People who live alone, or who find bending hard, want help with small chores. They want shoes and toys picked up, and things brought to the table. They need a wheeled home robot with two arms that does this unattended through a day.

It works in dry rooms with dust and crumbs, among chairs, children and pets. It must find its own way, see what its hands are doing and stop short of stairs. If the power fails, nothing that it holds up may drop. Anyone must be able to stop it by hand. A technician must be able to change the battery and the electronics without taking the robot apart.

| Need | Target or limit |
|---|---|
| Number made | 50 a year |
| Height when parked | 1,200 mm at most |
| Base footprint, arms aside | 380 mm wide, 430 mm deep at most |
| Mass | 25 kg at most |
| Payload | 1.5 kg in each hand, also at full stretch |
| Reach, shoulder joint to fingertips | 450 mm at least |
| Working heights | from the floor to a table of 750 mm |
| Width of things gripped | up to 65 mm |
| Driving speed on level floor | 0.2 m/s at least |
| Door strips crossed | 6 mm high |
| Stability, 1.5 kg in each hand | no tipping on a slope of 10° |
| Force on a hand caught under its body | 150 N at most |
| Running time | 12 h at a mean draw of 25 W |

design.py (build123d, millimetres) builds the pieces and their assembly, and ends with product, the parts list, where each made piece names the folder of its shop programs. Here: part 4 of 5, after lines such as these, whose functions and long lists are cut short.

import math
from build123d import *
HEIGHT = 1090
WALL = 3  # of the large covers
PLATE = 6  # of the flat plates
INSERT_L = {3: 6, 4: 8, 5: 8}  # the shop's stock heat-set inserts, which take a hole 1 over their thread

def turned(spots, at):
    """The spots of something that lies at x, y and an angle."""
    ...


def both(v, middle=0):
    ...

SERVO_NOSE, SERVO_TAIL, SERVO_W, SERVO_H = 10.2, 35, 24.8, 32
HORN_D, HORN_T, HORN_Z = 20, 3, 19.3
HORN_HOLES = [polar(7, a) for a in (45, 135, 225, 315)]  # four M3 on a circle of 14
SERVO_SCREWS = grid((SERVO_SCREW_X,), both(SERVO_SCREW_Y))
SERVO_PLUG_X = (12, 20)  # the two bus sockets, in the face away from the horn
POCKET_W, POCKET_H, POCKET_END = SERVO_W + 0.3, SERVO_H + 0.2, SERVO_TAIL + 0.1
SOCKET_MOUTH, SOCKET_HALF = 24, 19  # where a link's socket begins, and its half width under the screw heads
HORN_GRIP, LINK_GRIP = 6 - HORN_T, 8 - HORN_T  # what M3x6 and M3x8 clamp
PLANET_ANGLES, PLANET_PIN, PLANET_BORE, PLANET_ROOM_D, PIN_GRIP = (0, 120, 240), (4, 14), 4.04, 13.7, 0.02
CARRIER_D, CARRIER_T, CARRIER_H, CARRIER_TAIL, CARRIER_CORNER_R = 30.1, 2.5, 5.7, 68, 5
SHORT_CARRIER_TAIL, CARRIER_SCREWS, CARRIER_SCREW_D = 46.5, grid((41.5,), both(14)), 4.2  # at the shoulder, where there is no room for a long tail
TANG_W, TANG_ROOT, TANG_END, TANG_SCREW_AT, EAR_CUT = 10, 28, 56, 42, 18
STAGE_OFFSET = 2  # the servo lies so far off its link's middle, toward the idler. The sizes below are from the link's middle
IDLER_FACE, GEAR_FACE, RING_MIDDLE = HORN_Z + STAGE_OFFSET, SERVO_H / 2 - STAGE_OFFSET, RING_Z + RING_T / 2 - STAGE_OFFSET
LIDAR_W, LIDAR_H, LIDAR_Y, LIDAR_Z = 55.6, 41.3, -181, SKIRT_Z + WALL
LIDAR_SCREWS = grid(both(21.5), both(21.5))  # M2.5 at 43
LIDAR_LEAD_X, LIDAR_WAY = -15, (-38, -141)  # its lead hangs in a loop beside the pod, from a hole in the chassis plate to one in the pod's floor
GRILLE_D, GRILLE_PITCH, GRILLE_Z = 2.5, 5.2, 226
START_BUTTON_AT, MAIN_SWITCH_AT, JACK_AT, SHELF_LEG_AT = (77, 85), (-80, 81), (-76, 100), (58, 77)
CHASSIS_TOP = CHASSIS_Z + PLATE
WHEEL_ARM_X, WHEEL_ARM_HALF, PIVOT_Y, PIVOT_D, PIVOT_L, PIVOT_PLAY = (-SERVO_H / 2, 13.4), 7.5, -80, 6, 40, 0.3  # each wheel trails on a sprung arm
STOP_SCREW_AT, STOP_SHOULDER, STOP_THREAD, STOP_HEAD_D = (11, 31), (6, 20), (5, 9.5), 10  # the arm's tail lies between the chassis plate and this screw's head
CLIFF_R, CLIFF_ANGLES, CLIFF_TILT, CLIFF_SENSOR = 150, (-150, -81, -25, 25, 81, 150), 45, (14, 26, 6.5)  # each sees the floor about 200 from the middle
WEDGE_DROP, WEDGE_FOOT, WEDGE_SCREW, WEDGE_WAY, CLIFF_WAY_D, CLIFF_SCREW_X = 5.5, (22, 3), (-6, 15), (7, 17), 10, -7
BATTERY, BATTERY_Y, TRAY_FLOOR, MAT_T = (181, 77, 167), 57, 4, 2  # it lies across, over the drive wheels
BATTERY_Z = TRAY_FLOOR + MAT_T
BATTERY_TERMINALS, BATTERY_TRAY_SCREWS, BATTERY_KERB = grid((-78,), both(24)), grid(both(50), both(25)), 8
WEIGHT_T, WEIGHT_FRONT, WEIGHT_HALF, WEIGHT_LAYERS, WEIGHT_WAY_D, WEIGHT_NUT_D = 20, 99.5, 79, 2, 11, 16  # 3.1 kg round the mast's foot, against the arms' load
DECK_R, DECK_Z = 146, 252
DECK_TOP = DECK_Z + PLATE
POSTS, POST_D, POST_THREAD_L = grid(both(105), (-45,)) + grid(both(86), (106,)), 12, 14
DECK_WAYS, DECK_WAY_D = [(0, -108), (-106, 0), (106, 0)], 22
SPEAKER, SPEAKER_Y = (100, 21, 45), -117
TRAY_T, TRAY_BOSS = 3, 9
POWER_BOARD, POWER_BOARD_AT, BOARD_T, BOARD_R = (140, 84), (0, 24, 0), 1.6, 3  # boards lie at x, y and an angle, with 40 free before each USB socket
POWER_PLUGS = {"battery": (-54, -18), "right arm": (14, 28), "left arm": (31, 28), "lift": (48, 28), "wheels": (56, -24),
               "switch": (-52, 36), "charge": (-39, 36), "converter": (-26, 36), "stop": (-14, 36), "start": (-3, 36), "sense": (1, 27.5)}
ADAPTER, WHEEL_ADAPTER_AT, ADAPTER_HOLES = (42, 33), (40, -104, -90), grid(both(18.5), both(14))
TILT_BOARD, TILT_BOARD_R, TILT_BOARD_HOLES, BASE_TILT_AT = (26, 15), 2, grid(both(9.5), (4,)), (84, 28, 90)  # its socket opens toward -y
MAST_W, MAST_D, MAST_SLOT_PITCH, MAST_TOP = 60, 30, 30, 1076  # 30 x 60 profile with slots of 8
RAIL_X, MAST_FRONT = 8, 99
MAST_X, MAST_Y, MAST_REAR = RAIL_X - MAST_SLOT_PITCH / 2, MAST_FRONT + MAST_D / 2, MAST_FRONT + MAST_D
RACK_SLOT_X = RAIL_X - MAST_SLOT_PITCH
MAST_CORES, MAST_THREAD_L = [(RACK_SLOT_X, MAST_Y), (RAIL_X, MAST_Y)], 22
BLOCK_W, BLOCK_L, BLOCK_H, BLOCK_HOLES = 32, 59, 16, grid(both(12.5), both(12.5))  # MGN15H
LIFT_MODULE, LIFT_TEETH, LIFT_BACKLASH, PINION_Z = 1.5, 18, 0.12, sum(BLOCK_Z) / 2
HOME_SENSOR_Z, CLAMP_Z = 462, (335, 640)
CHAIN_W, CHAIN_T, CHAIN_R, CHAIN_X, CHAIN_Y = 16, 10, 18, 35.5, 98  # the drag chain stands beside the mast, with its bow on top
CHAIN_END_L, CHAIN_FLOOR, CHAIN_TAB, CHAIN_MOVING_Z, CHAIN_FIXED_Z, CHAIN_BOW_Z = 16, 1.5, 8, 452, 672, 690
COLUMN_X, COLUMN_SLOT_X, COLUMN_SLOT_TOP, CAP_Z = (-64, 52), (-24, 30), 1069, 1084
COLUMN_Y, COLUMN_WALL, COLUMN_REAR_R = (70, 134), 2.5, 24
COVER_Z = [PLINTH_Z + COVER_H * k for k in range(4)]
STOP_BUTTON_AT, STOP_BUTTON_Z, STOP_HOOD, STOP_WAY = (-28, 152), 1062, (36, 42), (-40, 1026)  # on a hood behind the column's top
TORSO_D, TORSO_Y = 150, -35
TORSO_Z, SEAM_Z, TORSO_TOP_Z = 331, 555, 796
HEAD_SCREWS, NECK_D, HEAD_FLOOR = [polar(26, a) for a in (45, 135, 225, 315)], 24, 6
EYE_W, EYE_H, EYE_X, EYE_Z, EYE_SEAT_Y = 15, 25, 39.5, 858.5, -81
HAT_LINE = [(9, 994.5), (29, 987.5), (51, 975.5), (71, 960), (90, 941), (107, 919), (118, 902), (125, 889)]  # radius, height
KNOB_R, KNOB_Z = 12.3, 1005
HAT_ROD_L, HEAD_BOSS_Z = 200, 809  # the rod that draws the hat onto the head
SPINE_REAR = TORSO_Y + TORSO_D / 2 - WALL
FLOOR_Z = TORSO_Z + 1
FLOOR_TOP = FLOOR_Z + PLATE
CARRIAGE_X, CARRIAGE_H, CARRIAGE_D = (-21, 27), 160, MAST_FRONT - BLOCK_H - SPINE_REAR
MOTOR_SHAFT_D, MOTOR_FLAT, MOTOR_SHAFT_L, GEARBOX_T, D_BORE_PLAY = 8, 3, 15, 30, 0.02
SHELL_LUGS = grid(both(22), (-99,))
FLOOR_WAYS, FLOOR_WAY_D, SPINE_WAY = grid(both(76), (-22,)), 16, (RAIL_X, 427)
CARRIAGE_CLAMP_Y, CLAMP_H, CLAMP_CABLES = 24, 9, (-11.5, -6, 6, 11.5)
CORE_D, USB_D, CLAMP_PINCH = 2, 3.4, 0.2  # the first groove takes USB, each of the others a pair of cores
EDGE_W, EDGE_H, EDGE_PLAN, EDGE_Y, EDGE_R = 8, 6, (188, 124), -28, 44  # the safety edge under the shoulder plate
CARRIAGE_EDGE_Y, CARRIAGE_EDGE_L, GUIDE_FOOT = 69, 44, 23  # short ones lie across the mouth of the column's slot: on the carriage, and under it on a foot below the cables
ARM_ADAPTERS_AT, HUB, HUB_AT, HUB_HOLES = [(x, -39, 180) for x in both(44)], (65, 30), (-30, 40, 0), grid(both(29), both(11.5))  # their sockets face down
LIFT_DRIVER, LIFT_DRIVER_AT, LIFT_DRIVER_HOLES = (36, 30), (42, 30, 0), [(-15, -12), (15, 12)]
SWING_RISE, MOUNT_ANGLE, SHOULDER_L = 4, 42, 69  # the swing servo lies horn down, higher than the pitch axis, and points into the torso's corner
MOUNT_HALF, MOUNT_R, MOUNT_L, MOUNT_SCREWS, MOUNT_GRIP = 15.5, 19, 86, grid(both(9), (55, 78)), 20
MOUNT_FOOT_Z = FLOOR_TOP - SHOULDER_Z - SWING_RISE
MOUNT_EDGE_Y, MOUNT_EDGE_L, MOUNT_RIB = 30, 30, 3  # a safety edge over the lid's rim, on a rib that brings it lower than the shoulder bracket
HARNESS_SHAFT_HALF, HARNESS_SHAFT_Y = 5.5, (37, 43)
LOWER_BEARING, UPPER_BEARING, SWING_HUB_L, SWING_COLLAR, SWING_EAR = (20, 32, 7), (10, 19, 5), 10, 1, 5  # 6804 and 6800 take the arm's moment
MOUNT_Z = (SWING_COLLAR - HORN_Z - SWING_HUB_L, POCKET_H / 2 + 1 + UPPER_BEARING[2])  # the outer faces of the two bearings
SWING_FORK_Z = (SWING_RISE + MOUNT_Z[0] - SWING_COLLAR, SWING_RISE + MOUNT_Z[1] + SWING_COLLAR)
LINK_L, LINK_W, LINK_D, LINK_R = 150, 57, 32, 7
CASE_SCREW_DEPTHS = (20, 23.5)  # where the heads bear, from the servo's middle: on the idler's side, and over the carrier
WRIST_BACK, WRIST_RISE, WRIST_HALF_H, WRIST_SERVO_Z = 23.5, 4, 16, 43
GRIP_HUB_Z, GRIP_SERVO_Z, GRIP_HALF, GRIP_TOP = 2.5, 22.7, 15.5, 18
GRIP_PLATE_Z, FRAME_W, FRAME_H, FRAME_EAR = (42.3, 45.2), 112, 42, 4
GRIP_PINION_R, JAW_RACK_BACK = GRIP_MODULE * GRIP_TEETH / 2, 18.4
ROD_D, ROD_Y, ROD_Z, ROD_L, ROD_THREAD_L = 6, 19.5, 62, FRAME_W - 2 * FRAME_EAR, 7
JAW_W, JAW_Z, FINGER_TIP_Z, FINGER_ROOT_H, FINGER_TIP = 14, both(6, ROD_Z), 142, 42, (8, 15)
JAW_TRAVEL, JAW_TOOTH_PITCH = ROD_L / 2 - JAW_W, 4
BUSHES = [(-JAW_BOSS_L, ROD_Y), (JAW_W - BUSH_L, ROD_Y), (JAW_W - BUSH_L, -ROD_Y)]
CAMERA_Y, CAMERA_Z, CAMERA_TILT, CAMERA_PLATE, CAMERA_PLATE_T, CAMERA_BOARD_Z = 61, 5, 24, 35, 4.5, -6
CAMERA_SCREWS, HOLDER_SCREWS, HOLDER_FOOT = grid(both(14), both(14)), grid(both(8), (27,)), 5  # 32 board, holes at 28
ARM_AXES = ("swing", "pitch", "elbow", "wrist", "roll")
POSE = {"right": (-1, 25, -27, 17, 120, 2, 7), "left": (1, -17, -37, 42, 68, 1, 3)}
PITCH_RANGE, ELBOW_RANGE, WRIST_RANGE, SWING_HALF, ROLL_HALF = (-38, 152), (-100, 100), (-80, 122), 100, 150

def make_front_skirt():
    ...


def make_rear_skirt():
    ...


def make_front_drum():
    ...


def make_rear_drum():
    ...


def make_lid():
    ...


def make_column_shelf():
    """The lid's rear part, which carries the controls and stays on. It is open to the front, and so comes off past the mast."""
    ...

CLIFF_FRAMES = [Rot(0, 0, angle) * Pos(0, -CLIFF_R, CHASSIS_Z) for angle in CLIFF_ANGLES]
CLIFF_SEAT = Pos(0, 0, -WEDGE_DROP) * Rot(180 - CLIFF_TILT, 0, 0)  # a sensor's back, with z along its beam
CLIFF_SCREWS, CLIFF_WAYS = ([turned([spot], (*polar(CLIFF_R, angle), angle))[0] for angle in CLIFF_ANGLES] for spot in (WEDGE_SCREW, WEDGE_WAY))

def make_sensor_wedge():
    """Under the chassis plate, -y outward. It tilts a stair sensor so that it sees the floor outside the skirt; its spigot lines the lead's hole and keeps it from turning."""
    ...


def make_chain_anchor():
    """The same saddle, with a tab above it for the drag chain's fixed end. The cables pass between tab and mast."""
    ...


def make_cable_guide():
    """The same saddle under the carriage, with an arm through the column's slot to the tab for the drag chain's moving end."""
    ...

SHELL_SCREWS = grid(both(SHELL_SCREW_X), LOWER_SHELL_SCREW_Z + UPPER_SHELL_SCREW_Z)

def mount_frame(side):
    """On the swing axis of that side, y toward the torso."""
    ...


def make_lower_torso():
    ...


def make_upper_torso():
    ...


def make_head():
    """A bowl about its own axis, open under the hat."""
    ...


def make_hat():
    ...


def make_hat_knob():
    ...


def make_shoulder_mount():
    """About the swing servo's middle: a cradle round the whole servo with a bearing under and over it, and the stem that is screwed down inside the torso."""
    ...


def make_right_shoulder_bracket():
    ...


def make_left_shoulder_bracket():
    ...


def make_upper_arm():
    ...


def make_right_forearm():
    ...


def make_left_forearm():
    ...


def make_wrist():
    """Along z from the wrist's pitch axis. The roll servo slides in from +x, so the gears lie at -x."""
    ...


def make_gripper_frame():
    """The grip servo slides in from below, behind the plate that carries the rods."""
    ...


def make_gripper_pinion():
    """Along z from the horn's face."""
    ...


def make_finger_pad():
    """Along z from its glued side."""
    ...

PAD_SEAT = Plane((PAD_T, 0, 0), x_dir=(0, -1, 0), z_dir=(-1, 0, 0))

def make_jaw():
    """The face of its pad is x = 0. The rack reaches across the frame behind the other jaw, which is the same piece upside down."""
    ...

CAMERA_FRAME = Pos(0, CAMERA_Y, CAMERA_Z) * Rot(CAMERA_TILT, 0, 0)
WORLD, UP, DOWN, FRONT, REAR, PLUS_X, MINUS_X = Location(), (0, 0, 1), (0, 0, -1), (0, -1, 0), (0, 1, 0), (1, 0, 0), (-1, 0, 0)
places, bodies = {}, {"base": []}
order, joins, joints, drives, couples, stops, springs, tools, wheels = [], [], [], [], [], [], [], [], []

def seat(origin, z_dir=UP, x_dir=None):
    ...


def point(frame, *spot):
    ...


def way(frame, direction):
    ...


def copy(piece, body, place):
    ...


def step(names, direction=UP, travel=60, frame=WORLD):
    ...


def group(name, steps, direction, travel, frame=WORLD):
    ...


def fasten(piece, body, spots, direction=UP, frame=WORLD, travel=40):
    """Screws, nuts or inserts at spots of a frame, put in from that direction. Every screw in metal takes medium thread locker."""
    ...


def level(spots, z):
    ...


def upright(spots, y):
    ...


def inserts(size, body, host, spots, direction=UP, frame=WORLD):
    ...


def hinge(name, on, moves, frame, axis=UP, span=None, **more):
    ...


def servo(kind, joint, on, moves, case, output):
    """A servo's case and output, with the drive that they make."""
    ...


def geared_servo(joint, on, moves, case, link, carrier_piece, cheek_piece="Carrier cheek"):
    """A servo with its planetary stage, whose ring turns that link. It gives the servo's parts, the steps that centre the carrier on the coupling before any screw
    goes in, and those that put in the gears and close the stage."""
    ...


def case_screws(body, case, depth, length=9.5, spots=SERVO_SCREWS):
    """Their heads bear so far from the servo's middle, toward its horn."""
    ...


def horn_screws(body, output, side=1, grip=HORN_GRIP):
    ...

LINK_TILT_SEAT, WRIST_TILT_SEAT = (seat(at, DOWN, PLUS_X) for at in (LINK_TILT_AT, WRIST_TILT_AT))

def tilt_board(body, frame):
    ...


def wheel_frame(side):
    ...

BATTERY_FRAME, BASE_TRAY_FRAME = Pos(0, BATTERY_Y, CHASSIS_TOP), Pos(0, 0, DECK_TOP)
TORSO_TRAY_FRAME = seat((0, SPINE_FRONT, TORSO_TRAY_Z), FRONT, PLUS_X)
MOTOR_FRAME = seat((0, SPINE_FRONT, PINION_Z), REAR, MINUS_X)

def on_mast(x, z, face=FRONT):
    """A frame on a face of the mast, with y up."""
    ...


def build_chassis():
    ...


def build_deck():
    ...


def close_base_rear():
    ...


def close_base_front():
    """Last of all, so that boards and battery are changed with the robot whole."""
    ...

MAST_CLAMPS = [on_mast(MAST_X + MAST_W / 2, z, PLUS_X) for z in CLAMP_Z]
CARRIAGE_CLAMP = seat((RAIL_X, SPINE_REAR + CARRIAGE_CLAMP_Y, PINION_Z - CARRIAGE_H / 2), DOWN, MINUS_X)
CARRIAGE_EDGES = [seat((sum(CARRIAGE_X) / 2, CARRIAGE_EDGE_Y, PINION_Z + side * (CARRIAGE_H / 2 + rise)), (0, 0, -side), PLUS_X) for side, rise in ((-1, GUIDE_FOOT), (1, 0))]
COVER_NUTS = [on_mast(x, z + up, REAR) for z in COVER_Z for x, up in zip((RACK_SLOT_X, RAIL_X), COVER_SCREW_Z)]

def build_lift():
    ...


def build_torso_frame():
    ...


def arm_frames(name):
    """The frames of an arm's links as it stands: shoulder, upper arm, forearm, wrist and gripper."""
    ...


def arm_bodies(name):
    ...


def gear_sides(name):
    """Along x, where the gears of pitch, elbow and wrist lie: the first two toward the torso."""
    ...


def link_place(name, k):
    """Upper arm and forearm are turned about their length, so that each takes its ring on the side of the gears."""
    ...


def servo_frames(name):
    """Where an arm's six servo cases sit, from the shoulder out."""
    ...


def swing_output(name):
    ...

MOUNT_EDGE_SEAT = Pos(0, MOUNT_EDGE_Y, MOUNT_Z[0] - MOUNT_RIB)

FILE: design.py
def build_shoulder_mount(name):
    frame, case, output, shoulder = mount_frame(POSE[name][0]), servo_frames(name)[0], swing_output(name), f"{name} shoulder"
    mount = copy("Shoulder mount", "torso", frame)
    steps = [step(mount), step(servo("Joint servo", f"{name} swing", "torso", shoulder, case, output), MINUS_X, 60, case), case_screws("torso", case, -SOCKET_HALF)]
    for which, piece, face, start, side in (("Lower", "Swing hub", MOUNT_Z[0], -HORN_Z, DOWN), ("Upper", "Swing stub", MOUNT_Z[1], MOUNT_Z[1] - UPPER_BEARING[2], UP)):
        race = frame * seat((0, 0, face), (0, 0, -side[2]))
        rings = [copy(f"{which} swing bearing outer ring", "torso", race), copy(f"{which} swing bearing inner ring", shoulder, race)]
        pin = copy(piece, shoulder, output * seat((0, 0, -start), (0, 0, -side[2]), PLUS_X))
        joins.extend([[rings[0], mount, "glue"], [rings[1], pin, "press"]])
        steps.extend(group(f"{name} {piece.lower()}", [step(pin), step(rings, (0, 0, -side[2]), 15)], side, 20))
    edge = copy("Shoulder edge", "torso", frame * MOUNT_EDGE_SEAT)
    joins.append([edge, mount, "glue"])
    order.extend([*group(f"{name} mount", [*steps, step(edge, DOWN, 10)], UP, 60), fasten("Cap screw M4x25", "torso", level(MOUNT_SCREWS, MOUNT_FOOT_Z + MOUNT_GRIP), UP, frame)])


def build_torso_covers():
    lower, upper, axis = copy("Lower torso", "torso", WORLD), copy("Upper torso", "torso", WORLD), Pos(0, TORSO_Y, 0)
    head, knob = copy("Head", "torso", axis), copy("Hat knob", "torso", axis * Pos(0, 0, KNOB_Z))
    eyes = [copy("Eye backing", "torso", axis * seat((x, EYE_SEAT_Y, EYE_Z), FRONT, PLUS_X)) for x in both(EYE_X)]
    joins.extend([eye, head, "glue"] for eye in eyes)
    order.extend([
        *group("lower torso", [step(lower), inserts(4, "torso", lower, level(SHELL_LUGS, FLOOR_TOP), DOWN)], UP, 420),
        fasten("Cap screw M4x12", "torso", level(SHELL_LUGS, FLOOR_Z), DOWN, travel=17),
        *group("upper torso", [step(upper), inserts(4, "torso", upper, level(HEAD_SCREWS, TORSO_TOP_Z), UP, axis)], UP, 210),
        fasten("Button screw M4x8", "torso", upright(SHELL_SCREWS, SPINE_REAR + WALL), REAR, travel=15),
        *group("head", [step(head), step(eyes, REAR, 20), inserts(5, "torso", head, [(0, 0, HEAD_BOSS_Z)], UP, axis)], UP, 40),
        fasten("Cap screw M4x12", "torso", level(HEAD_SCREWS, TORSO_TOP_Z + HEAD_FLOOR), UP, axis, 200),
        fasten("Hat rod", "torso", [(0, 0, HEAD_BOSS_Z - INSERT_L[5] + HAT_ROD_L)], UP, axis),
        fasten("Lock nut M5", "torso", [(0, 0, HEAD_BOSS_Z)], UP, axis, HAT_ROD_L),
        step(copy("Hat", "torso", axis), UP, 130),
        *group("knob", [step(knob), inserts(5, "torso", knob, [(0, 0, HAT_LINE[0][1])], DOWN, axis)], UP, 30),
        *[step(copy("Column cover", "base", Pos(0, 0, z)), UP, HEIGHT - z) for z in COVER_Z[:-1]],
        *group("top cover", [
            step(copy("Column top cover", "base", Pos(0, 0, COVER_Z[-1]))), step(copy("Stop button", "base", Pos(*STOP_BUTTON_AT, STOP_BUTTON_Z))),
            fasten("Stop button nut", "base", level([STOP_BUTTON_AT], STOP_BUTTON_Z - WALL), DOWN)], UP, HEIGHT - COVER_Z[-1]),
        fasten("Button screw M4x12", "base", [point(nut, 0, 0, COLUMN_Y[1] - MAST_REAR) for nut in COVER_NUTS], REAR),
        step(copy("Column cap", "base", Pos(0, 0, CAP_Z))),
        fasten("Washer M8", "base", level(MAST_CORES, CAP_Z)),
        fasten("Button screw M8x25", "base", level(MAST_CORES, CAP_Z + 1.6))])


def gripper_steps(name, frame, case):
    """What goes into a gripper's frame once that is on the roll horn."""
    gripper, pinion, opening = f"{name} gripper", f"{name} pinion", POSE[name][-1]
    output, camera = frame * Pos(0, 0, GRIP_SERVO_Z) * Rot(0, 0, -math.degrees(opening / GRIP_PINION_R)), frame * CAMERA_FRAME * Pos(0, 0, CAMERA_BOARD_Z)
    gear, body = copy("Gripper pinion", pinion, output * Pos(0, 0, HORN_Z)), f"Gripper frame-{len(places['Gripper frame'])}"
    hinge(f"{name} grip", gripper, pinion, frame, DOWN, [math.degrees(v / GRIP_PINION_R) for v in (-opening, JAW_TRAVEL - opening)])
    jaws, fittings = [], []
    for which, turn in (("upper", 0), ("lower", 180)):
        jaw, track = f"{name} {which} jaw", frame * Rot(0, 0, turn)
        jaws.append(copy("Jaw", jaw, track * Pos(opening, 0, 0)))
        bushes, rubber = [copy("Jaw bush", jaw, track * seat((opening + x, y, ROD_Z), PLUS_X)) for x, y in BUSHES], copy("Finger pad", jaw, track * Pos(opening, 0, 0) * PAD_SEAT.location)
        joins.extend([part, jaws[-1], "glue"] for part in (*bushes, rubber))
        fittings.append([step(jaws[-1]), step([bushes[0], rubber], MINUS_X, 8, track), step(bushes[1:], PLUS_X, 8, track)])
        joints.append({"name": jaw, "type": "slide", "on": gripper, "moves": jaw, "at": point(frame, 0, 0, ROD_Z), "axis": way(track, PLUS_X),
            "range": [-opening, JAW_TRAVEL - opening]})
        couples.append({"follows": jaw, "drive": f"{name} grip", "ratio": math.radians(GRIP_PINION_R), "between": [jaws[-1], gear]})
    stops.extend([{"joint": f"{name} grip", "at": math.degrees(-opening / GRIP_PINION_R), "between": jaws},
        {"joint": f"{name} grip", "at": math.degrees((JAW_TRAVEL - opening) / GRIP_PINION_R), "between": [jaws[0], body]}])
    tools.append({"on": body, "at": point(frame, 0, 0, FINGER_TIP_Z - 30), "payload_kg": 1.5})
    rods = [copy("Guide rod", gripper, frame * seat((-ROD_L / 2, y, ROD_Z), PLUS_X)) for y in both(ROD_Y)]
    return [
        step(servo("Light servo", f"{name} grip", gripper, pinion, case, output), PLUS_X, 60, case), case_screws(gripper, case, GRIP_HUB_Z - GRIP_SERVO_Z, spots=SERVO_SCREWS[:1]),
        step(gear, UP, 30, frame), horn_screws(pinion, output, grip=LINK_GRIP),
        *group(f"{name} jaws", [
            step(rods), *[s for k in (0, 1) for s in group(jaws[k], fittings[k], (1 - 2 * k, 0, 0), ROD_L, frame)]], UP, 40, frame),
        *[fasten("Button screw M3x10", gripper, [(side * FRAME_W / 2, y, ROD_Z) for y in both(ROD_Y)], (side, 0, 0), frame) for side in (-1, 1)],
        *group(f"{name} camera", [
            step(copy("Camera holder", gripper, frame)), step(copy("Camera", gripper, camera), DOWN, 30, camera),
            fasten("Tapping screw 2.2x6.5", gripper, level(CAMERA_SCREWS, -BOARD_T), DOWN, camera)], REAR, 30, frame),
        fasten("Tapping screw 2.2x9.5", gripper, upright(HOLDER_SCREWS, GRIP_TOP + HOLDER_FOOT), REAR, frame, 15)]


def build_arm(name):
    side, swing, pitch, elbow, wrist, roll, _ = POSE[name]
    frames, links, cases = arm_frames(name), arm_bodies(name), servo_frames(name)
    middle = side * MOUNT_ANGLE - swing
    spans = [both(SWING_HALF, middle), *[[v - at for v in span] for span, at in ((PITCH_RANGE, pitch), (ELBOW_RANGE, elbow), (WRIST_RANGE, wrist))], both(ROLL_HALF, -roll)]
    axes = [f"{name} {axis}" for axis in ARM_AXES]
    for k, joint in enumerate(axes):
        hinge(joint, (["torso"] + links)[k], links[k], frames[k], PLUS_X if 0 < k < 4 else UP, spans[k])
    sides, roll_output = gear_sides(name), frames[4] * Pos(0, 0, -HORN_Z)
    hand = [
        step(copy("Wrist", links[3], frames[3])), step(servo("Light servo", axes[4], links[3], links[4], cases[4], roll_output), PLUS_X, 60, cases[4]),
        case_screws(links[3], cases[4], WRIST_BACK - WRIST_SERVO_Z), *tilt_board(links[3], frames[3] * WRIST_TILT_SEAT),
        step(copy("Gripper frame", links[4], frames[4]), UP, 30, frames[4]), horn_screws(links[4], roll_output), *gripper_steps(name, frames[4], cases[5])]

    def shoulder():
        """The bracket takes servo and carrier from the side."""
        bracket, case = copy(f"{name.title()} shoulder bracket", links[0], frames[0]), cases[1]
        parts, centring, gearing = geared_servo(axes[1], links[0], links[1], case, frames[1], "Shoulder carrier")
        return [step(bracket), inserts(4, links[0], bracket, level(CARRIER_SCREWS, SERVO_H / 2), UP, case), step(parts, MINUS_X, 30, case),
                *centring, case_screws(links[0], case, SERVO_H / 2 + CARRIER_T),
                fasten("Button screw M4x10", links[0], level(CARRIER_SCREWS, SERVO_H / 2 + CARRIER_T), UP, case), case_screws(links[0], case, -SOCKET_HALF), *gearing]

    def link(k, piece, cheek):
        """A link, into whose socket the next servo slides together with its carrier."""
        place, case = link_place(name, k), cases[k + 1]
        parts, centring, gearing = geared_servo(axes[k + 1], links[k], links[k + 1], case, frames[k + 1], "Link carrier", cheek)
        return [step(copy(piece, links[k], place)), *tilt_board(links[k], place * LINK_TILT_SEAT), *group(f"{axes[k + 1]} servo", [step(parts), *centring], MINUS_X, 60, case),
                case_screws(links[k], case, CASE_SCREW_DEPTHS[1], 13), case_screws(links[k], case, -CASE_SCREW_DEPTHS[0]), *gearing]

    def fork(k, steps):
        """What is built on link k slides over the greased ring's tang, and is screwed to tang and idler."""
        gear_face, ring = frames[k] * Pos(sides[k - 1] * LINK_W / 2, 0, TANG_SCREW_AT), frames[k] * seat((-sides[k - 1] * STAGE_OFFSET, 0, 0), (sides[k - 1], 0, 0), UP)
        built, _ = group(f"from the {links[k]} on", steps, UP, 0)
        path = [way(frames[k], (0, 0, TANG_END - EAR_CUT + 4)), way(frames[k], (0, -60 if k == 1 else 60, 0))]
        return [built, {"put": ["@" + built["group"]], "path": path}, fasten("Button screw M4x10", links[k], [(0, 0, 0)], (sides[k - 1], 0, 0), gear_face, 15), horn_screws(links[k], ring, -1)]

    order.extend([*group(links[0], shoulder(), FRONT, 60, frames[0]), horn_screws(links[0], swing_output(name), grip=SWING_HUB_L + HORN_GRIP),
                  fasten("Button screw M5x10", links[0], [(0, 0, SWING_FORK_Z[1] + SWING_EAR)], UP, frames[0])])
    order.extend(fork(1, [*link(1, "Upper arm", "Carrier cheek"), *fork(2, [*link(2, f"{name.title()} forearm", "Wrist cheek"), *fork(3, hand)])]))


build_chassis()
build_deck()
build_lift()
close_base_rear()
build_torso_frame()
for arm_name in POSE:
    build_shoulder_mount(arm_name)
build_torso_covers()
for arm_name in POSE:
    build_arm(arm_name)
close_base_front()


# ---------------------------------------------------------------- cables

# Supply: the battery (three lithium cells in series, 11.1 V and 12.6 V when full, 40 Ah, 40 A protection) feeds the power board by XT60 and a 30 A fuse.
#   A 12.6 V 3 A charger outside reaches it by the jack, a blocking diode and a 5 A fuse.
# Logic rail, 5 A: fuse, main switch, converter (5 V 5 A), computer. The computer's USB feeds the lidar, the speaker, the wheels' adapter and, up the column, the hub
#   with both cameras, both arm adapters and the lift driver. Its header reads the six stair sensors, the home sensor and the contact that says the drives are on.
# Motor rail, 30 A: through the main relay. The start button pulls it in and a second relay holds it; the main switch, the stop button and the jack's break contact each
#   drop it until start is pressed again. Dropped, it lays a brake resistor across the rail, so that the servos run as generators and loaded arms sink slowly.
#   Four branches, XT30. Each arm, 15 A: two cores of 1 mm2 go up the column, meet the arm's harness of the same size in twin ferrules at the adapter's terminal,
#   and run on to the gripper with the adapter's data wire. The harness is spliced behind each servo's plug, so that no plug or board carries more than one servo's
#   2.7 A. Lift, 7.5 A: two cores, lift driver, two cores to the motor and a four-wire lead to its Hall encoder. Wheels, 7.5 A: two cores, adapter, a lead to each servo.
# Each servo holds its own driver and encoder, and none has a brake. Seven tilt boards, 7 mA each, hang on the servo buses by three-wire leads: one in each upper arm,
#   forearm and wrist, and one on the base. The lift is held by its worm; its five safety edges are wired to its driver, which stops and backs off.

cables = []
RED_CORE, BLACK_CORE = "#b3261e plastic", "black rubber"
LEAD, USB, SIGNAL = (1.3, "#6b2b24 plastic"), (USB_D, "black rubber"), (2, "#3a3d42 plastic")  # flat cables by their thickness
HARNESS_D, LEAD_D = (1.8, 1.8, LEAD[0]), (LEAD[0],) * 3
BUS_COLOURS = ("#1d1d1f plastic", "#8e2a22 plastic", "#e6e6e2 plastic")


def run(body, frame, *spots):
    return [[body, [round(v, 1) for v in point(frame, *spot)]] for spot in spots]


def cable(kind, *runs):
    cables.append({"d": kind[0], "finish": kind[1], "through": [spot for part in runs for spot in part]})


def bus_lead(start, slack, end, sizes=HARNESS_D, data_start=None):
    """Ground, supply and data, which lie side by side where the lead hangs free."""
    for k, kind in enumerate(zip(sizes, BUS_COLOURS), -1):
        shift = lambda spots, by: [[body, [round(v + by * k, 1) for v in spot]] for body, spot in spots]
        cable(kind, data_start if data_start and k == 1 else shift(start, 0.2), shift(slack, sizes[0] * 0.6), shift(end, 0.2))


def on_board(plug, rise=3):
    return (*turned([POWER_PLUGS[plug]], POWER_BOARD_AT)[0], DECK_TOP + TRAY_BOSS + BOARD_T + rise)


def into_socket(body, case, side, along=False):
    """The end of a lead in a servo's plug. It arrives under the fork's ear, from that side or along the case."""
    x, gap = sum(SERVO_PLUG_X) / 2, -(SERVO_H / 2 + HORN_Z) / 2
    return run(body, case, *([(x + 12, 1, gap), (x + 5, 3, gap)] if along else [(x, 17 * side, gap), (x, 5 + 6 * side, gap)]), (x, 5, 4 - SERVO_H / 2))


def into_tilt_board(body, frame):
    return run(body, frame, *[(0, -TILT_BOARD[1] / 2 - out, BOARD_T + 1.5) for out in (3, -1)])

def wire_base():
    base = lambda *spots: run("base", WORLD, *spots)
    top, under = CHASSIS_TOP + BATTERY_Z + BATTERY[2] + 3, DECK_Z - 6
    for (x, y), v, finish in zip(BATTERY_TERMINALS, (-3.6, 3.6), (RED_CORE, BLACK_CORE)):
        cable((3.6, finish), base((x, y + BATTERY_Y, top), (x - 10, y + BATTERY_Y - 10, top + 5), (-100 - v / 2, 14 + v, top + 3), (-105, v, 250), (-105, v, 263),
                                  (-95, 3 + v, 274), (-76, 6 + v, 273), (-54, 6 + v, 272)))
    (stop_x, stop_y), (start_x, start_y) = STOP_BUTTON_AT, START_BUTTON_AT
    for x, finish in ((-1, RED_CORE), (1, BLACK_CORE)):  # pairs of single wires
        wire = lambda plug, *way: cable((1.8, finish), run("base", Pos(1.1 * x, 0, 0), on_board(plug), *way))
        wire("switch", (-53, 60, 284), (-62, 66, 288), (-74 + x, 75, 280), (MAIN_SWITCH_AT[0] + 2.4 * x, MAIN_SWITCH_AT[1], 289))
        wire("charge", (-40, 61, 284), (-52, 76, 286), (-70, 96, 283), (*JACK_AT, 292))
        wire("stop", (-14, 61, 283), (-24, 78, 288), (-42, 100, 290), (-43, 118, 310), (-43, 118, 650), (-43, 118, STOP_WAY[1] - 20), (STOP_WAY[0] - 1, 126, STOP_WAY[1] - 2),
             (STOP_WAY[0], 133, STOP_WAY[1]), (stop_x - 6, stop_y - 9, STOP_WAY[1] - 2), (stop_x + 1.9 * x, stop_y, STOP_BUTTON_Z - 33))
        wire("start", (-3, 61, 283), (10, 66 - x, 290), (50, 66 - x, 288), (72, 74 - x, 278), (start_x + 1.4 * x, start_y - 3, 279), (start_x + 1.4 * x, start_y, 290))
        wire("converter", (-26, 58, 285), (-20, 30, 295), (40, -6, 292), (74, -21, 280), (76 + x, -31, 273))
    cable(LEAD, run("base", Pos(3.5, 0, 0), on_board("charge"), (-40, 61, 284), (-52, 76, 286), (-70, 96, 283)), base((JACK_AT[0], JACK_AT[1] + 2, 292)))  # the jack's break contact
    cable(SIGNAL, base(on_board("sense"), (0, 48, 285), (-24, 26, 294), (-32, -18, 290), (-32, -30, 277)))
    cable(SIGNAL, base((68, -77, 273), (64, -88, 283), (20, -88, 285), (-30, -112, 276), (-60, -112, 270), (-67, -103, 269), (-67, -83, 269)))
    for v, finish in ((-1.3, RED_CORE), (1.3, BLACK_CORE)):
        x, y, z = on_board("wheels")
        cable((CORE_D, finish), base((x, y + 2 * v, z), (84, y + 2 * v, 273), (94 + v, -16, 281), (92 + v, -60, 283), (76 + v, -92 + v, 276), (56, -96.5 + 2 * v, 273)))
    bus_lead(base((28, WHEEL_ADAPTER_AT[1] + 8, 276)), base((30, -95, 286), (76, -86, 288), (98, -56, 287), (103, -14, 286), (103, 20, 276)),
             into_tilt_board("base", BASE_TRAY_FRAME * Pos(*BASE_TILT_AT[:2], TRAY_BOSS) * Rot(0, 0, BASE_TILT_AT[2])), LEAD_D)
    cable(SIGNAL, base((8, -54, 272), (42, -54, 272), (52, -64, 277), (66, -100, 283), (84, -106, 277), (80, -112.5, 270), (56, -112.5, 270)))
    cable(SIGNAL, base((8, -72, 272), (42, -72, 272), (46, -80, 282), (22, -98, 283), (5, -106, 266), (2, -107, 245), (0, -106, 180), (-26, -126, 104), (*LIDAR_WAY, 72),
        (*LIDAR_WAY, 56), (-39, -154, 44), (-36, -168, 36), (-24, -178, 38), (LIDAR_LEAD_X, LIDAR_Y, 50), (LIDAR_LEAD_X, LIDAR_Y, LIDAR_Z + 3)))
    cable(SIGNAL, base((8, -72, 279), (42, -72, 280), (48, -81, 286), (22, -103, 286), (4, -111, 266), (-2, -108, 246), (-1, -103, 232), (0, -108, 225), (0, SPEAKER_Y, GRILLE_Z - 1)))
    for k, (frame, angle) in enumerate(zip(CLIFF_FRAMES, CLIFF_ANGLES)):  # each lead goes up the nearest post, and through the deck on its own side
        side, (u, v), end = math.copysign(1, angle), WEDGE_WAY, CLIFF_SENSOR[1] / 2
        x, y = min(POSTS, key=lambda post: math.dist(post, CLIFF_WAYS[k]))
        over, (x, y) = CHASSIS_TOP + 2 * WEIGHT_LAYERS * WEIGHT_T, (x + side * 9, y) if abs(angle) > 45 else (x + side * 6.5, y - 6.5)
        rise = [(*CLIFF_WAYS[k], over - 10), (*CLIFF_WAYS[k], over + 6), (x - side * 9, y + 11, over + 24), (x, y, over + 44)] if y > 0 else [(x, y, 100), (x, y, 125)]
        cable(LEAD, run("base", frame * CLIFF_SEAT, (end - 1, 0, 3), (end + 4, 0, 3)), run("base", frame, (end + 4, 8, -9), (u + 3, v - 1, -9), (u, v, -2), (u, v, PLATE + 8)),
              base(*rise, (x, y, 205), (x, y, 225), (side * 110, y / 4, under - 4), (side * 110, y / 30, under + 4), (side * 110, y / 30, 266), (side * 96, -12, 288),
                   (-22 + 5 * side + 2 * k, -20, 292), (-22 + 5 * side + 2 * k, -30, 277)))
    cable(LEAD, run("base", on_mast(RACK_SLOT_X, HOME_SENSOR_Z), (0, -20, 5), (-3, -35, 5)),
        base((-42, 96, 390), (-42, 104, 330), (-42, 104, 298), (-44, 80, 292), (-48, 20, 294), (-48, -22, 288), (-48, -30, 277)))
    for name, side in (("right", -1), ("left", 1)):
        y, case = WHEEL_ADAPTER_AT[1] + 8 * side, wheel_frame(side) * seat((0, 0, 0), PLUS_X, FRONT)
        bus_lead(base((28, y, 276)), base((26, y, 282), (12, -106 + 3 * side, 277), (3 * side, -104, 263), (3 * side, -104, 248), (14 * side, -94, 243), (84 * side, -52, 240),
                                          (93 * side, -46, 226), (95 * side, -45, 200), (95 * side, -45, 115), (92 * side, -43, 90), (64 * side, -20, 71), (62 * side, 4, 70),
                                          (64.5 * side, 11.5, 64), (66 * side, 17, 57)),
                 run(f"{name} wheel arm", case, (24, 5 * side, -22), (17, 5 * side, -20), (16, 5 * side, -13)), LEAD_D)


def chain_way(u=0, v=0):
    """Through the drag chain from its fixed end to its moving end, so far to the side and toward its outer face."""
    x, r = CHAIN_X + u, CHAIN_R + v
    bow = [(x, CHAIN_Y + r * math.cos(math.radians(a)), CHAIN_BOW_Z + r * math.sin(math.radians(a))) for a in range(0, 181, 45)]
    return run("base", WORLD, (x, CHAIN_Y + r, CHAIN_FIXED_Z + CHAIN_END_L / 2), *bow) + run("torso", WORLD, *[(x, CHAIN_Y - r, z) for z in (650, 500, CHAIN_MOVING_Z + CHAIN_END_L / 2)])


def wire_column():
    """USB and three fused pairs, all of chain grade, are clamped up the mast's side, go through the drag chain, and are clamped again under the carriage."""
    tray, (right, left), adapter_y = TORSO_TRAY_FRAME * Pos(0, 0, TRAY_BOSS + BOARD_T), [at[0] for at in ARM_ADAPTERS_AT], ARM_ADAPTERS_AT[0][1] - ADAPTER[1] / 2
    hub_y, driver_y = HUB_AT[1] - HUB[1] / 2, LIFT_DRIVER_AT[1] - LIFT_DRIVER[1] / 2
    cable((CHAIN_T, "#232528 plastic"), chain_way())
    lines = [(USB, CLAMP_CABLES[0], (-3.5, 2), [(8, -54, 279), (42, -54, 280), (50, -40, 288), (34, 0, 295), (34, 55, 293), (32, 84, 282)],
              [(4, -30, 30), (4, 60, 30), (-14, 84, 16), (-30, 78, 3), (-30, hub_y + HUB[1], 2)])]
    ends = {**{plug: [(x + 8, adapter_y - 45, 20), (x + 8, adapter_y - 16, 5), (x + 8, adapter_y, 4)] for plug, x in (("right arm", right), ("left arm", left))},
            "lift": [(20, -30, 30), (34, -12, 16), (43, driver_y - 12, 5), (43, driver_y, 4)]}
    for k, (plug, end) in enumerate(ends.items(), 1):
        for side, finish in ((-1, RED_CORE), (1, BLACK_CORE)):
            x, y, z = on_board(plug)
            start = [(x + 2.5 * side, y, z), (x + 2 * side, 74, 273), (20 + 6 * k + 1.2 * side, 88, 276), (22 + 5 * k + 1.2 * side, 96 + 3 * k, 279)]
            lines.append(((CORE_D, finish), CLAMP_CABLES[k] + side * CORE_D / 2, (2.1 * k - 2.2, 1.8 + 1.1 * side), start, [(u + 1.5 * side, v, w) for u, v, w in end]))
    for kind, across, (u, v), start, end in lines:
        y, x, rise, leg_x = MAST_Y + across, RAIL_X + across, (kind[0] - CLAMP_PINCH) / 2, CHAIN_X + u
        clamped = [spot for clamp in MAST_CLAMPS for spot in run("base", clamp, (across, -28, rise + 1), (across, -9, rise), (across, 9, rise))]
        cable(kind, run("base", WORLD, *start, (28, y - 2, 290)), clamped,
              run("base", WORLD, (MAST_X + MAST_W / 2 + 2.5, max(y, CHAIN_Y + CHAIN_R - 2), CLAMP_Z[1] + 16), (leg_x, CHAIN_Y + CHAIN_R + v, CHAIN_FIXED_Z - CHAIN_END_L / 2)), chain_way(u, v),
              run("torso", WORLD, (leg_x, CHAIN_Y - CHAIN_R - v, 438), (leg_x - 5, CHAIN_Y - CHAIN_R - v, 427 - u / 2), (x + 5, 80, 427 - u / 2), (x, 76, 437)),
              run("torso", CARRIAGE_CLAMP, (-across, 9, rise), (-across, -9, rise)),
              run("torso", WORLD, (RAIL_X + across / 2, 43, SPINE_WAY[1] + 3), (RAIL_X + across / 2, 26, SPINE_WAY[1] + 1), (RAIL_X + across / 2, 8, 442),
                  (3 * across, -10, 476), (4 * across, -12, 560)), run("torso", tray, *end))
    for x, port in ((right - 8.5, (-47, hub_y, 4)), (left - 8.5, (-30, hub_y, 4))):  # from the hub to the adapters, and to the lift driver
        cable(SIGNAL, run("torso", tray, port, (port[0], hub_y - 32, 4), (port[0], hub_y - 42, 16), (x, adapter_y - 10, 30), (x, adapter_y - 38, 20), (x, adapter_y - 28, 3), (x, adapter_y, 2)))
    cable(SIGNAL, run("torso", tray, (-30, hub_y, 12), (-30, hub_y - 32, 13), (-16, hub_y - 36, 26), (18, 60, 22), (30, 78, 12), (34.5, 70, 2), (34.5, driver_y + LIFT_DRIVER[1], 2)))
    for kind, x, at in (((CORE_D, RED_CORE), 49, -2), ((CORE_D, BLACK_CORE), 52, -5), (SIGNAL, 37, 4)):  # the lift motor's two cores, and its encoder's lead
        cable(kind, run("torso", tray, (x, driver_y, 4), (x, driver_y - 12, 8), (16 - at, -40, 36)), run("torso", MOTOR_FRAME, (at, 108, -43), (at, 102, -GEARBOX_T - 3)))
    (x, y), edge_input = FLOOR_WAYS[1], run("torso", tray, (34, driver_y - 14, 12), (33.5, driver_y, 6))
    through_floor = lambda side, v: run("torso", WORLD, *[(side * u, y + w, z) for u, w, z in ((x + 2, v, FLOOR_Z - 2), (x + 2, v, 350), (x, v + 6, 600))]) + run("torso", tray, (side * 62, -10, 24))
    cable(LEAD, run("torso", WORLD, (EDGE_PLAN[0] / 2 - EDGE_W + 1, y, FLOOR_Z - 3), (x + 7, y + 3, FLOOR_Z - 5)), through_floor(1, 4), edge_input)
    for side in (-1, 1):
        end = run("torso", mount_frame(side) * MOUNT_EDGE_SEAT, (-side * 10, 2, -3), (-side * 10, 8, -3), (-side * 10, 20, 2), (-side * 6, 40, 3))
        cable(LEAD, end, run("torso", WORLD, (side * (x - 2), y - 10, FLOOR_Z - 6)), through_floor(side, -4), edge_input)
    inward = run("torso", WORLD, (RAIL_X + 7, 45, SPINE_WAY[1] - 3), (RAIL_X + 5, 26, SPINE_WAY[1] - 3), (RAIL_X + 10, 8, 436), (44, -10, 476), (52, -12, 560)) + run("torso", tray, (56, -14, 24))
    end, beside = CARRIAGE_EDGE_L / 2, CARRIAGE_X[1] + 1
    cable(LEAD, run("torso", CARRIAGE_EDGES[0], (end - 4, -2, -3), (end - 4, -8, -3)), inward, edge_input)
    cable(LEAD, run("torso", CARRIAGE_EDGES[1], (end - 4, 2, -3), (end - 3, 8, -3)),
          run("torso", WORLD, *[(beside, 51, PINION_Z + z) for z in (CARRIAGE_H / 2 + 2, 60, -60, -CARRIAGE_H / 2 - 2)], (beside - 4, 49, 428)), inward, edge_input)


CAMERA_CABLES = {  # how each hangs from its gripper, down the arm and in a loop under the shoulder: link and place
    "right": [(2, (-146, -186, 560)), (2, (-163, -182, 510)), (1, (-161, -182, 453)), (1, (-155, -184, 410)), (0, (-138, -204, 364)), (0, (-128, -208, 334)),
        (0, (-135, -175, 297)), (0, (-147, -140, 235)),
              (0, (-151, -124, 245)), (0, (-142, -116, 294))],
    "left": [(2, (116, -197, 580)), (2, (113, -195, 550)), (2, (108, -195, 500)), (1, (106, -205, 445)), (1, (106, -222, 384)), (0, (104, -226, 348)),
        (0, (103, -221, 328)), (0, (112, -205, 314)), (0, (118, -160, 309)),
             (0, (122, -110, 308))]}


def wire_arm(name):
    side, frames, links, cases = POSE[name][0], arm_frames(name), arm_bodies(name), servo_frames(name)
    tray, (adapter_x, adapter_y, _), groove = TORSO_TRAY_FRAME * Pos(0, 0, TRAY_BOSS + BOARD_T), ARM_ADAPTERS_AT[side > 0], IDLER_FACE - 1.6
    way_z, laid_z, plug_y = (WRIST_BACK + WRIST_SERVO_Z - POCKET_H / 2) / 2, POCKET_H / 2 + 2.5, sum(SERVO_PLUG_X) / 2
    roll_plug = lambda s: run(links[3], frames[3], (40, WRIST_RISE + 2 * s, way_z), (28, WRIST_RISE + 1.5 * s, way_z), (20, WRIST_RISE + 2 * s, way_z), (16, WRIST_RISE + 5, way_z + 6))
    swing_plug = run("torso", mount_frame(side), (5, plug_y, POCKET_H / 2 - 4))
    bus_lead(run("torso", tray, (adapter_x + 8, adapter_y - ADAPTER[1] / 2, 6), (adapter_x + 8, adapter_y - 32, 12)),
             run("torso", tray, (adapter_x, -130, 44)) + run("torso", WORLD, (side * 40, -36, 400)),
             run("torso", mount_frame(side), (0, MOUNT_L + 10, laid_z + 4), (0, MOUNT_L - 5, laid_z), (0, 45, laid_z), (0, 24, laid_z), (4, plug_y + 1, laid_z - 1)) + swing_plug,
             data_start=run("torso", tray, (adapter_x + 8, adapter_y + 12, 7), (adapter_x + 8, adapter_y + 8, 18)))
    shaft_y, under = sum(HARNESS_SHAFT_Y) / 2, MOUNT_Z[0] - MOUNT_RIB - EDGE_H - 6
    bus_lead(swing_plug + run("torso", mount_frame(side), (2, plug_y + 1, laid_z - 1), (-2, 24, laid_z - 1), (-2, 36, laid_z - 0.5), (-1, shaft_y, laid_z - 2), (0, shaft_y + 1, laid_z - 7)),
             run("torso", mount_frame(side), (0, shaft_y, 0), (0, shaft_y, -24), (0, shaft_y - 2, under + 5), (0, 26, under - 1), (0, 10, under - 1))  # a loop under the swing axis
             + run(links[0], frames[0], (0, -8, -41), (side * 8, -30, -42), (side * 14, -50, -40), (side * 16, -56, -28)),
             into_socket(links[0], cases[1], 1 if side > 0 else -1))
    loops = {(1, 1): [(19, -22, 18), (10, -30, 8), (24, -20, -12), (38, -10, 6), (33, -20, 22), (14, -21, 25)], (2, 1): [(28, -25, -2), (37, -24, 6), (22, -26, 16), (6, -21, 24)],
             (1, -1): [(-18, 4, 20), (-10, -10, 22), (0, -20, 16), (8, -12, 22)], (2, -1): [(-19, 19, -6), (-15, 22, 12), (-6, 27, 18), (4, 28, 18), (6, 16, 26)]}
    for k, out in ((1, side), (2, 1)):  # a loop of slack at the joint, then up the link's core and the groove beside the next servo
        onward = run(links[k], frames[k], (12 * out, 0, 74), (groove * out, 0, 90), (groove * out, 0, LINK_L - 50)) + into_socket(links[k], cases[k + 1], 1, along=True)
        bus_lead(into_socket(links[k - 1], cases[k], -side if k == 1 else 1)[::-1], run(links[k], frames[k], *loops[k, side], (4 * side, -4 * side, 31)),
                 run(links[k], frames[k], (7 * out, -7.7 * side, 42), (8 * out, -7.7 * side, 54)) + onward)
        bus_lead(onward[::-1], run(links[k], frames[k], (2 * out, -8.5 * side, 58), (0, -9 * side, 51)), into_tilt_board(links[k], link_place(name, k) * LINK_TILT_SEAT), LEAD_D)
    bus_lead(roll_plug(1)[:1:-1], run(links[3], frames[3], (16, 13, 20.5), (13, 20, 19), (3, 22, 18.5)), into_tilt_board(links[3], frames[3] * WRIST_TILT_SEAT), LEAD_D)
    slack = [(46, -22, 12), (54, -7, 18), (51, 7, 24)] if side > 0 else [(groove, 24, -8), (22, 32, 18), (30, 39, 38), (32, 30, 52), (42, 14, 42), (46, 7, 29)]
    bus_lead(into_socket(links[2], cases[3], side)[::-1], run(links[2], frames[2], (27 if side > 0 else groove, -23 * side, LINK_L - 12)) + run(links[3], frames[3],
        *slack), roll_plug(1))
    slack = [(44, -12, 30), (16, -32, 44), (-8, -49, 54), (-31, -60, 66), (-39, -54, 76), (-24, -49, 74)] if side > 0 else [
        (50, 2, 33), (50, 22, 38), (38, 42, 50), (32, 38, 66), (33, 10, 72), (28, -22, 70), (14, -42, 66)]
    bus_lead(roll_plug(-1)[::-1], run(links[3], frames[3], *slack), run(links[4], frames[4], (0, -42, 4.5), (3, -32, 4.5), (4, -22, 4.5), (5, -16, 10)))
    (x, y), port_z = FLOOR_WAYS[side > 0], 8 + 4 * side
    behind_frame = [(side * 24, 32, 4), (side * 24, 0, 16), (22, -30, 16)] if side > 0 else [(-25, 32, 2), (-34, 3, 14), (-50, -28, 28)]
    cable(USB, run(links[4], frames[4] * CAMERA_FRAME, (0, -12, CAMERA_BOARD_Z - 5.6), (side * 8, -12, -24)), run(links[4], frames[4], *behind_frame),
          *[run(links[k], WORLD, spot) for k, spot in CAMERA_CABLES[name]], run("torso", WORLD, (x + side * 22, y - 40, 316), (x + side * 4, y - 8, 321), (x, y, 336),
              (x, y, 365), (x - side * 6, y, 600)),
          run("torso", tray, (-13 + 8 * side, -40, 44), (-13, -18, port_z + 6), (-13, -7, port_z), (-13, HUB_AT[1] - HUB[1] / 2, port_z)))


wire_base()
wire_column()
for arm_name in POSE:
    wire_arm(arm_name)

# ---------------------------------------------------------------- what is made and what is bought

WHITE, GREEN, BLACK = "#e8e7de plastic", "#9fb566 plastic", "#232528 plastic"


def made(material, finish, *names):
    return {name: {"folder": name.lower().replace(" ", "_"), "material": material, "finish": finish} for name in names}


def unit(bought, finish, material, grams, threads=()):
    return {"bought": bought, "finish": finish, "material": material, "grams": grams, **({"threads": list(threads)} if threads else {})}


def thread(d, pitch, spot, z_from, z_to, male=False):
    return {"male": male, "d": d, "pitch": pitch, "from": [*spot, z_from], "to": [*spot, z_to]}


def horn_threads(side):
    return [thread(3, 0.5, spot, side * HORN_Z, side * (HORN_Z - HORN_T)) for spot in HORN_HOLES]


SCREW_STANDARDS = {"Cap screw": "ISO4762", "Button screw": "ISO7380", "Pan screw": "ISO7045", "Tapping screw": "TAPPING", "Countersunk screw": "ISO10642"}
JOINT_SERVO = "bus servo STS3250, 12 V 4.2 A stall, 4.9 N m, 345:1 steel gears, 12-bit encoder, with horn"
GEARED_SERVO = "bus servo STS3250, 12 V 4.2 A stall, 4.9 N m, 345:1 steel gears, 12-bit encoder, with idler"
LIGHT_SERVO = "bus servo STS3215, 12 V 2.7 A stall, 2.9 N m, 345:1 metal gears, 12-bit encoder, with horn"
BATTERY_PACK = "Li-ion battery 3S, 11.1 V 40 Ah, 181 x 77 x 167, with 40 A protection board, thermistor and XT60 lead"
LIFT_MOTOR = "worm gear motor, self-locking, 12 V 5 A stall, 28 rpm, 1.8 N m, with Hall encoder"
CASTER, DRIVE_WHEEL, RAIL = "swivel castor 40 x 17 with M8 stem, 25 kg", "dished robot wheel 100 x 24 with rubber tyre, four holes on 14", "linear guide MGN15H, rail 620 with two blocks"
STOP_BUTTON, START_BUTTON = "latching emergency stop button 16 mm, normally closed, 24 V 3 A, with nut", "momentary push button 12 mm, normally open, 24 V 1 A, with nut"

pieces = {
    **made("PA12", WHITE, "Front skirt", "Rear skirt", "Front drum", "Rear drum", "Lower torso", "Upper torso", "Head", "Upper arm", "Right forearm", "Left forearm"),
    **made("PA12", WHITE, "Cable guide", "Chain anchor", "Sensor wedge"),
    **made("PA12", GREEN, "Lid", "Column shelf", "Hat", "Hat knob", "Shoulder mount", "Right shoulder bracket", "Left shoulder bracket"),
    **made("PA12", GREEN, "Wrist", "Gripper frame", "Gripper pinion", "Jaw", "Camera holder"),
    **made("PETG", WHITE, "Column cover", "Column top cover", "Wheel mount", "Wheel bracket"),
    **made("PETG", WHITE, "Battery tray", "Speaker holder", "Base tray", "Torso tray", "Cable clamp"),
    **made("rubber NBR", "#9fb566 rubber", "Finger pad"),
    **made("rubber NBR", "black rubber", "Battery mat"),
    **made("case-hardening steel 16MnCr5", "steel", "Sun gear", "Planet gear"),
    **made("alloy steel 42CrMo4", "steel", "Sun coupling"),
    **made("alloy steel 42CrMo4", "#e8e7de paint", "Ring gear"),
    **made("aluminium 7075-T6", "#3b3d3f anodised aluminium", "Link carrier", "Shoulder carrier"),
    **made("aluminium 7075-T6", "#e8e7de paint", "Carrier cheek"),
    "Wrist cheek": {"folder": "carrier_cheek", "material": "aluminium 7075-T6", "finish": "#9fb566 paint"},
    **made("PETG", GREEN, "Column cap"),
    **made("PETG", "#46541e plastic", "Eye backing"),
    **made("mild steel S235", "zinc steel", "Lower weight", "Upper weight"),
    **made("steel C45", "blackened steel", "Pinion shaft", "Clutch cup"),
    **made("aluminium 7075-T6", "aluminium", "Lift rack"),
    **made("aluminium 5052-H32", "aluminium", "Chassis plate", "Deck", "Spine", "Shoulder plate", "Gusset", "Mast bracket"),
    **made("aluminium 6061-T6", "aluminium", "Deck post", "Wheel hub", "Swing hub", "Swing stub", "Carriage", "Rail stop"),
    **made("aluminium 6061-T6", "#a9bb7c anodised aluminium", "Guide rod"),
    **made("aluminium 6063-T6", "aluminium", "Mast"),
    **made("spring steel", "steel", "Wheel spring"),
    **made("FR4", "green", "Power board", "Tilt board"),
    "Geared servo": unit(GEARED_SERVO, BLACK, "PA6-GF30", 63),
    "Geared servo output": unit(GEARED_SERVO, "steel", "steel C45", 8),
    "Geared servo idler": unit(GEARED_SERVO, "aluminium", "aluminium 6061-T6", 4, horn_threads(-1)),
    "Joint servo": unit(JOINT_SERVO, BLACK, "PA6-GF30", 63),
    "Joint servo output": unit(JOINT_SERVO, "aluminium", "aluminium 6061-T6", 12, horn_threads(1)),
    "Light servo": unit(LIGHT_SERVO, BLACK, "PA6-GF30", 48),
    "Light servo output": unit(LIGHT_SERVO, "aluminium", "aluminium 6061-T6", 8, horn_threads(1)),
    "Lift motor": unit(LIFT_MOTOR, "zinc steel", "zinc", 345),
    "Lift motor shaft": unit(LIFT_MOTOR, "steel", "steel C45", 14),
    "Caster stem": unit(CASTER, "zinc steel", "mild steel S235", 35, [thread(8, 1.25, (0, 0), 17, 0, male=True)]),
    "Caster fork": unit(CASTER, "blackened steel", "mild steel S235", 35),
    "Caster wheel": unit(CASTER, "#303232 plastic", "PA6", 22),
    "Drive wheel": unit(DRIVE_WHEEL, BLACK, "PA6", 65),
    "Drive tyre": unit(DRIVE_WHEEL, "black rubber", "rubber NR", 55),
    "Rail": unit(RAIL, "steel", "stainless steel 420", 660),
    "Rail block": unit(RAIL, "steel", "stainless steel 420", 92, [thread(3, 0.5, spot, BLOCK_H, BLOCK_H - 5) for spot in BLOCK_HOLES]),
    **{name: unit("wrapped steel bush 6 x 8 x 6 with a PTFE lining", "steel", "mild steel S235", 1) for name in ("Jaw bush", "Pivot bush")},
    "Stop screw": unit("shoulder screw ISO 7379 6 x 20, M5", "blackened steel", "alloy steel 42CrMo4", 8,
                       [thread(STOP_THREAD[0], 0.8, (0, 0), -STOP_SHOULDER[1], -STOP_SHOULDER[1] - STOP_THREAD[1], male=True)]),
    "Battery": unit(BATTERY_PACK, "#2c4a78 plastic", "ABS", 3000),
    "Battery strap": unit("webbing cinch strap 25 x 600 with buckle", "#1d1d1f plastic", "fabric", 18),
    "Lidar": unit("360 degree lidar, 5 V 1.2 W, 55.6 x 55.6 x 41.3, with USB lead", "#17191b plastic", "PC", 110, [thread(2.5, 0.45, spot, 0, 4.5) for spot in LIDAR_SCREWS]),
    "Speaker": unit("USB speaker with amplifier, 5 V 3 W, 100 x 45", BLACK, "ABS", 70),
    "Computer": unit("single-board computer 85 x 56 with fan cooler, 5 V 6 W", "#1f6b3a plastic", "FR4", 75),
    "Converter": unit("step-down converter module 12 V to 5 V 5 A", "#1d4f91 plastic", "FR4", 20),
    "Bus adapter": unit("USB serial bus servo adapter board, 12 V 10 A", "#a32622 plastic", "FR4", 15),
    "USB hub": unit("USB hub board, 5 V, six ports", "#1d4f91 plastic", "FR4", 22),
    "Lift driver": unit("USB DC motor controller with encoder input, 12 V 8 A", "#1f6b3a plastic", "FR4", 14),
    "Camera": unit("USB camera module 32 x 32 with M12 lens, 5 V 1 W", "#1b1d22 plastic", "PC", 16),
    "Stair sensor": unit("infrared distance sensor, 5 V, switching at 100", BLACK, "ABS", 5),
    "Home sensor": unit("inductive proximity sensor, flat, 5 V, range 4", "#d9a520 plastic", "PBT-GF30", 12),
    "Stop button": unit(STOP_BUTTON, "#c8201c plastic", "PC", 18, [thread(16, 1, (0, 0), -12, 0, male=True)]),
    "Stop button nut": unit(STOP_BUTTON, BLACK, "PA6", 2, [thread(16, 1, (0, 0), 0, 3)]),
    "Start button": unit(START_BUTTON, BLACK, "PC", 6, [thread(12, 0.75, (0, 0), -11, 0, male=True)]),
    "Start button nut": unit(START_BUTTON, BLACK, "PA6", 1, [thread(12, 0.75, (0, 0), 0, 2.5)]),
    "Safety edge": unit("pressure-sensitive safety edge 8 x 6, 520 long, self-adhesive, with lead, 24 V", "#c9c9c2 rubber", "rubber EPDM", 25),
    **{name: unit(f"pressure-sensitive safety edge 8 x 6, {length} long, self-adhesive, with lead, 24 V", "#c9c9c2 rubber", "rubber EPDM", 3)
       for name, length in (("Shoulder edge", MOUNT_EDGE_L), ("Carriage edge", CARRIAGE_EDGE_L))},
    **{f"Lift clutch {ring} ring": unit("one-way sprag clutch bearing CSK12, 12 x 32 x 10, 9.3 N m", "steel", "bearing steel 100Cr6", grams) for ring, grams in (("outer", 28), ("inner", 12))},
    "Chain end": unit("end link of a drag chain 16 x 10 that opens along its side, bend radius 18, 300 long", BLACK, "PA6", 2),
    "Main switch": unit("snap-in rocker switch 21 x 15, 12 V 10 A", BLACK, "PA6", 4),
    "Charge jack": {"bought": "JACK 5.5x2.1"},
    "Jack nut": {"bought": "ISO4035 M8x1"},
    **{f"Slot nut M{d}": unit(f"slot nut M{d} for slot 8, with sprung ball", "zinc steel", "mild steel S235", 5, [thread(d, pitch, (0, 0), -0.5, -7)]) for d, pitch in ((3, 0.5), (4, 0.7), (5, 0.8))},
    **{f"{name} bearing {ring} ring": {"bought": f"BEARING {size}"} for name, size in (("Hub", 6805), ("Lift", 6003), ("Lower swing", 6804), ("Upper swing", 6800))  # all with rubber seals
       for ring in ("outer", "inner")},
    **{f"Insert M{d}": {"bought": f"INSERT M{d}x{length}"} for d, length in INSERT_L.items()},
    **{f"Lock nut M{d}": {"bought": f"ISO7040 M{d}"} for d in (5, 8)},
    **{name: {"bought": name.replace(kind, standard)} for name in places for kind, standard in SCREW_STANDARDS.items() if name.startswith(kind)},
    "Washer M8": {"bought": "ISO7089 M8"},
    **{f"Grommet {d}": unit(f"push-in rubber grommet for a hole of {d} in a plate of {PLATE}", "black rubber", "rubber EPDM", d // 6) for d in (FLOOR_WAY_D, DECK_WAY_D)},
    "Planet pin": unit(f"hardened dowel pin ISO 8734 {PLANET_PIN[0]} x {PLANET_PIN[1]}, ground, 60 HRC", "steel", "bearing steel 100Cr6", 1.4),
    "Pivot pin": {"bought": f"ISO2338 {PIVOT_D}x{PIVOT_L}"},
    "Hat rod": {"bought": f"ROD M5x{HAT_ROD_L}"},
}


def arms_to(outward, pitch, elbow, wrist, roll, opening):
    """A move of both arms to these angles and this opening of each jaw, mirrored."""
    move = {}
    for name, (side, *standing) in POSE.items():
        goal = (side * outward, pitch, elbow, wrist, side * roll)
        move.update({f"{name} {axis}": to - at for axis, to, at in zip(ARM_AXES, goal, standing)})
        move[f"{name} grip"] = round(math.degrees((opening - standing[-1]) / GRIP_PINION_R))
    return move


# Stance: the four casters are rigid, and the two drive wheels are sprung between them. Each presses on the floor with 36 N or more in the poses that it drives in,
# loaded or empty, and still with 21 N in a dip of 4.5. With 1.5 kg in each hand the centre of mass is inside the casters, trailing at their worst, by 108 with the arms
# folded, 83 with the tools 240 from the pitch axes, 65 at 350 and 34 at full stretch; with the arms swung to the rear it is inside by 44 at least.
# It drives only with the lift under 200 and the arms folded, or with the lift down and the tools within 240: there, with the springs' give, it stands a slope of 10 degrees.
# It raises a load further only while it stands, to a reach of 350, where it bears 4.5 degrees. If the base's tilt board reads 1 degree of change, it draws its arms in and lets the lift down.

show = [
    {"move": {"roll": 250, **arms_to(5, 35, 45, 45, 0, 36)}, "seconds": 1.5},
    {"move": arms_to(5, 100, 27, 40, 90, 36), "seconds": 1.5},
    {"move": arms_to(5, 100, 27, 40, 90, 14), "seconds": 0.6},
    {"move": {"lift": 430, **arms_to(5, -15, 95, 10, 90, 14)}, "seconds": 2.2},
    {"move": arms_to(30, 15, 95, -20, 0, 14), "seconds": 1},
    {"move": arms_to(30, 15, 95, -20, 0, 36), "seconds": 0.6},
]


def copies(name, shape):
    return [place * shape for place in places[name]]


if __name__ == "__main__":
    assembly = Compound(children=[
        *copies("Front skirt", make_front_skirt()),  # Front skirt
        *copies("Rear skirt", make_rear_skirt()),  # Rear skirt
        *copies("Front drum", make_front_drum()),  # Front drum
        *copies("Rear drum", make_rear_drum()),  # Rear drum
        *copies("Lower torso", make_lower_torso()),  # Lower torso
        *copies("Upper torso", make_upper_torso()),  # Upper torso
        *copies("Head", make_head()),  # Head
        *copies("Upper arm", make_upper_arm()),  # Upper arm
        *copies("Right forearm", make_right_forearm()),  # Right forearm
        *copies("Left forearm", make_left_forearm()),  # Left forearm
        *copies("Cable guide", make_cable_guide()),  # Cable guide
        *copies("Chain anchor", make_chain_anchor()),  # Chain anchor
        *copies("Sensor wedge", make_sensor_wedge()),  # Sensor wedge
        *copies("Lid", make_lid()),  # Lid
        *copies("Column shelf", make_column_shelf()),  # Column shelf
        *copies("Hat", make_hat()),  # Hat
        *copies("Hat knob", make_hat_knob()),  # Hat knob
        *copies("Shoulder mount", make_shoulder_mount()),  # Shoulder mount
        *copies("Right shoulder bracket", make_right_shoulder_bracket()),  # Right shoulder bracket
        *copies("Left shoulder bracket", make_left_shoulder_bracket()),  # Left shoulder bracket
        *copies("Wrist", make_wrist()),  # Wrist
        *copies("Gripper frame", make_gripper_frame()),  # Gripper frame
        *copies("Gripper pinion", make_gripper_pinion()),  # Gripper pinion
        *copies("Jaw", make_jaw()),  # Jaw
        *copies("Finger pad", make_finger_pad()),  # Finger pad
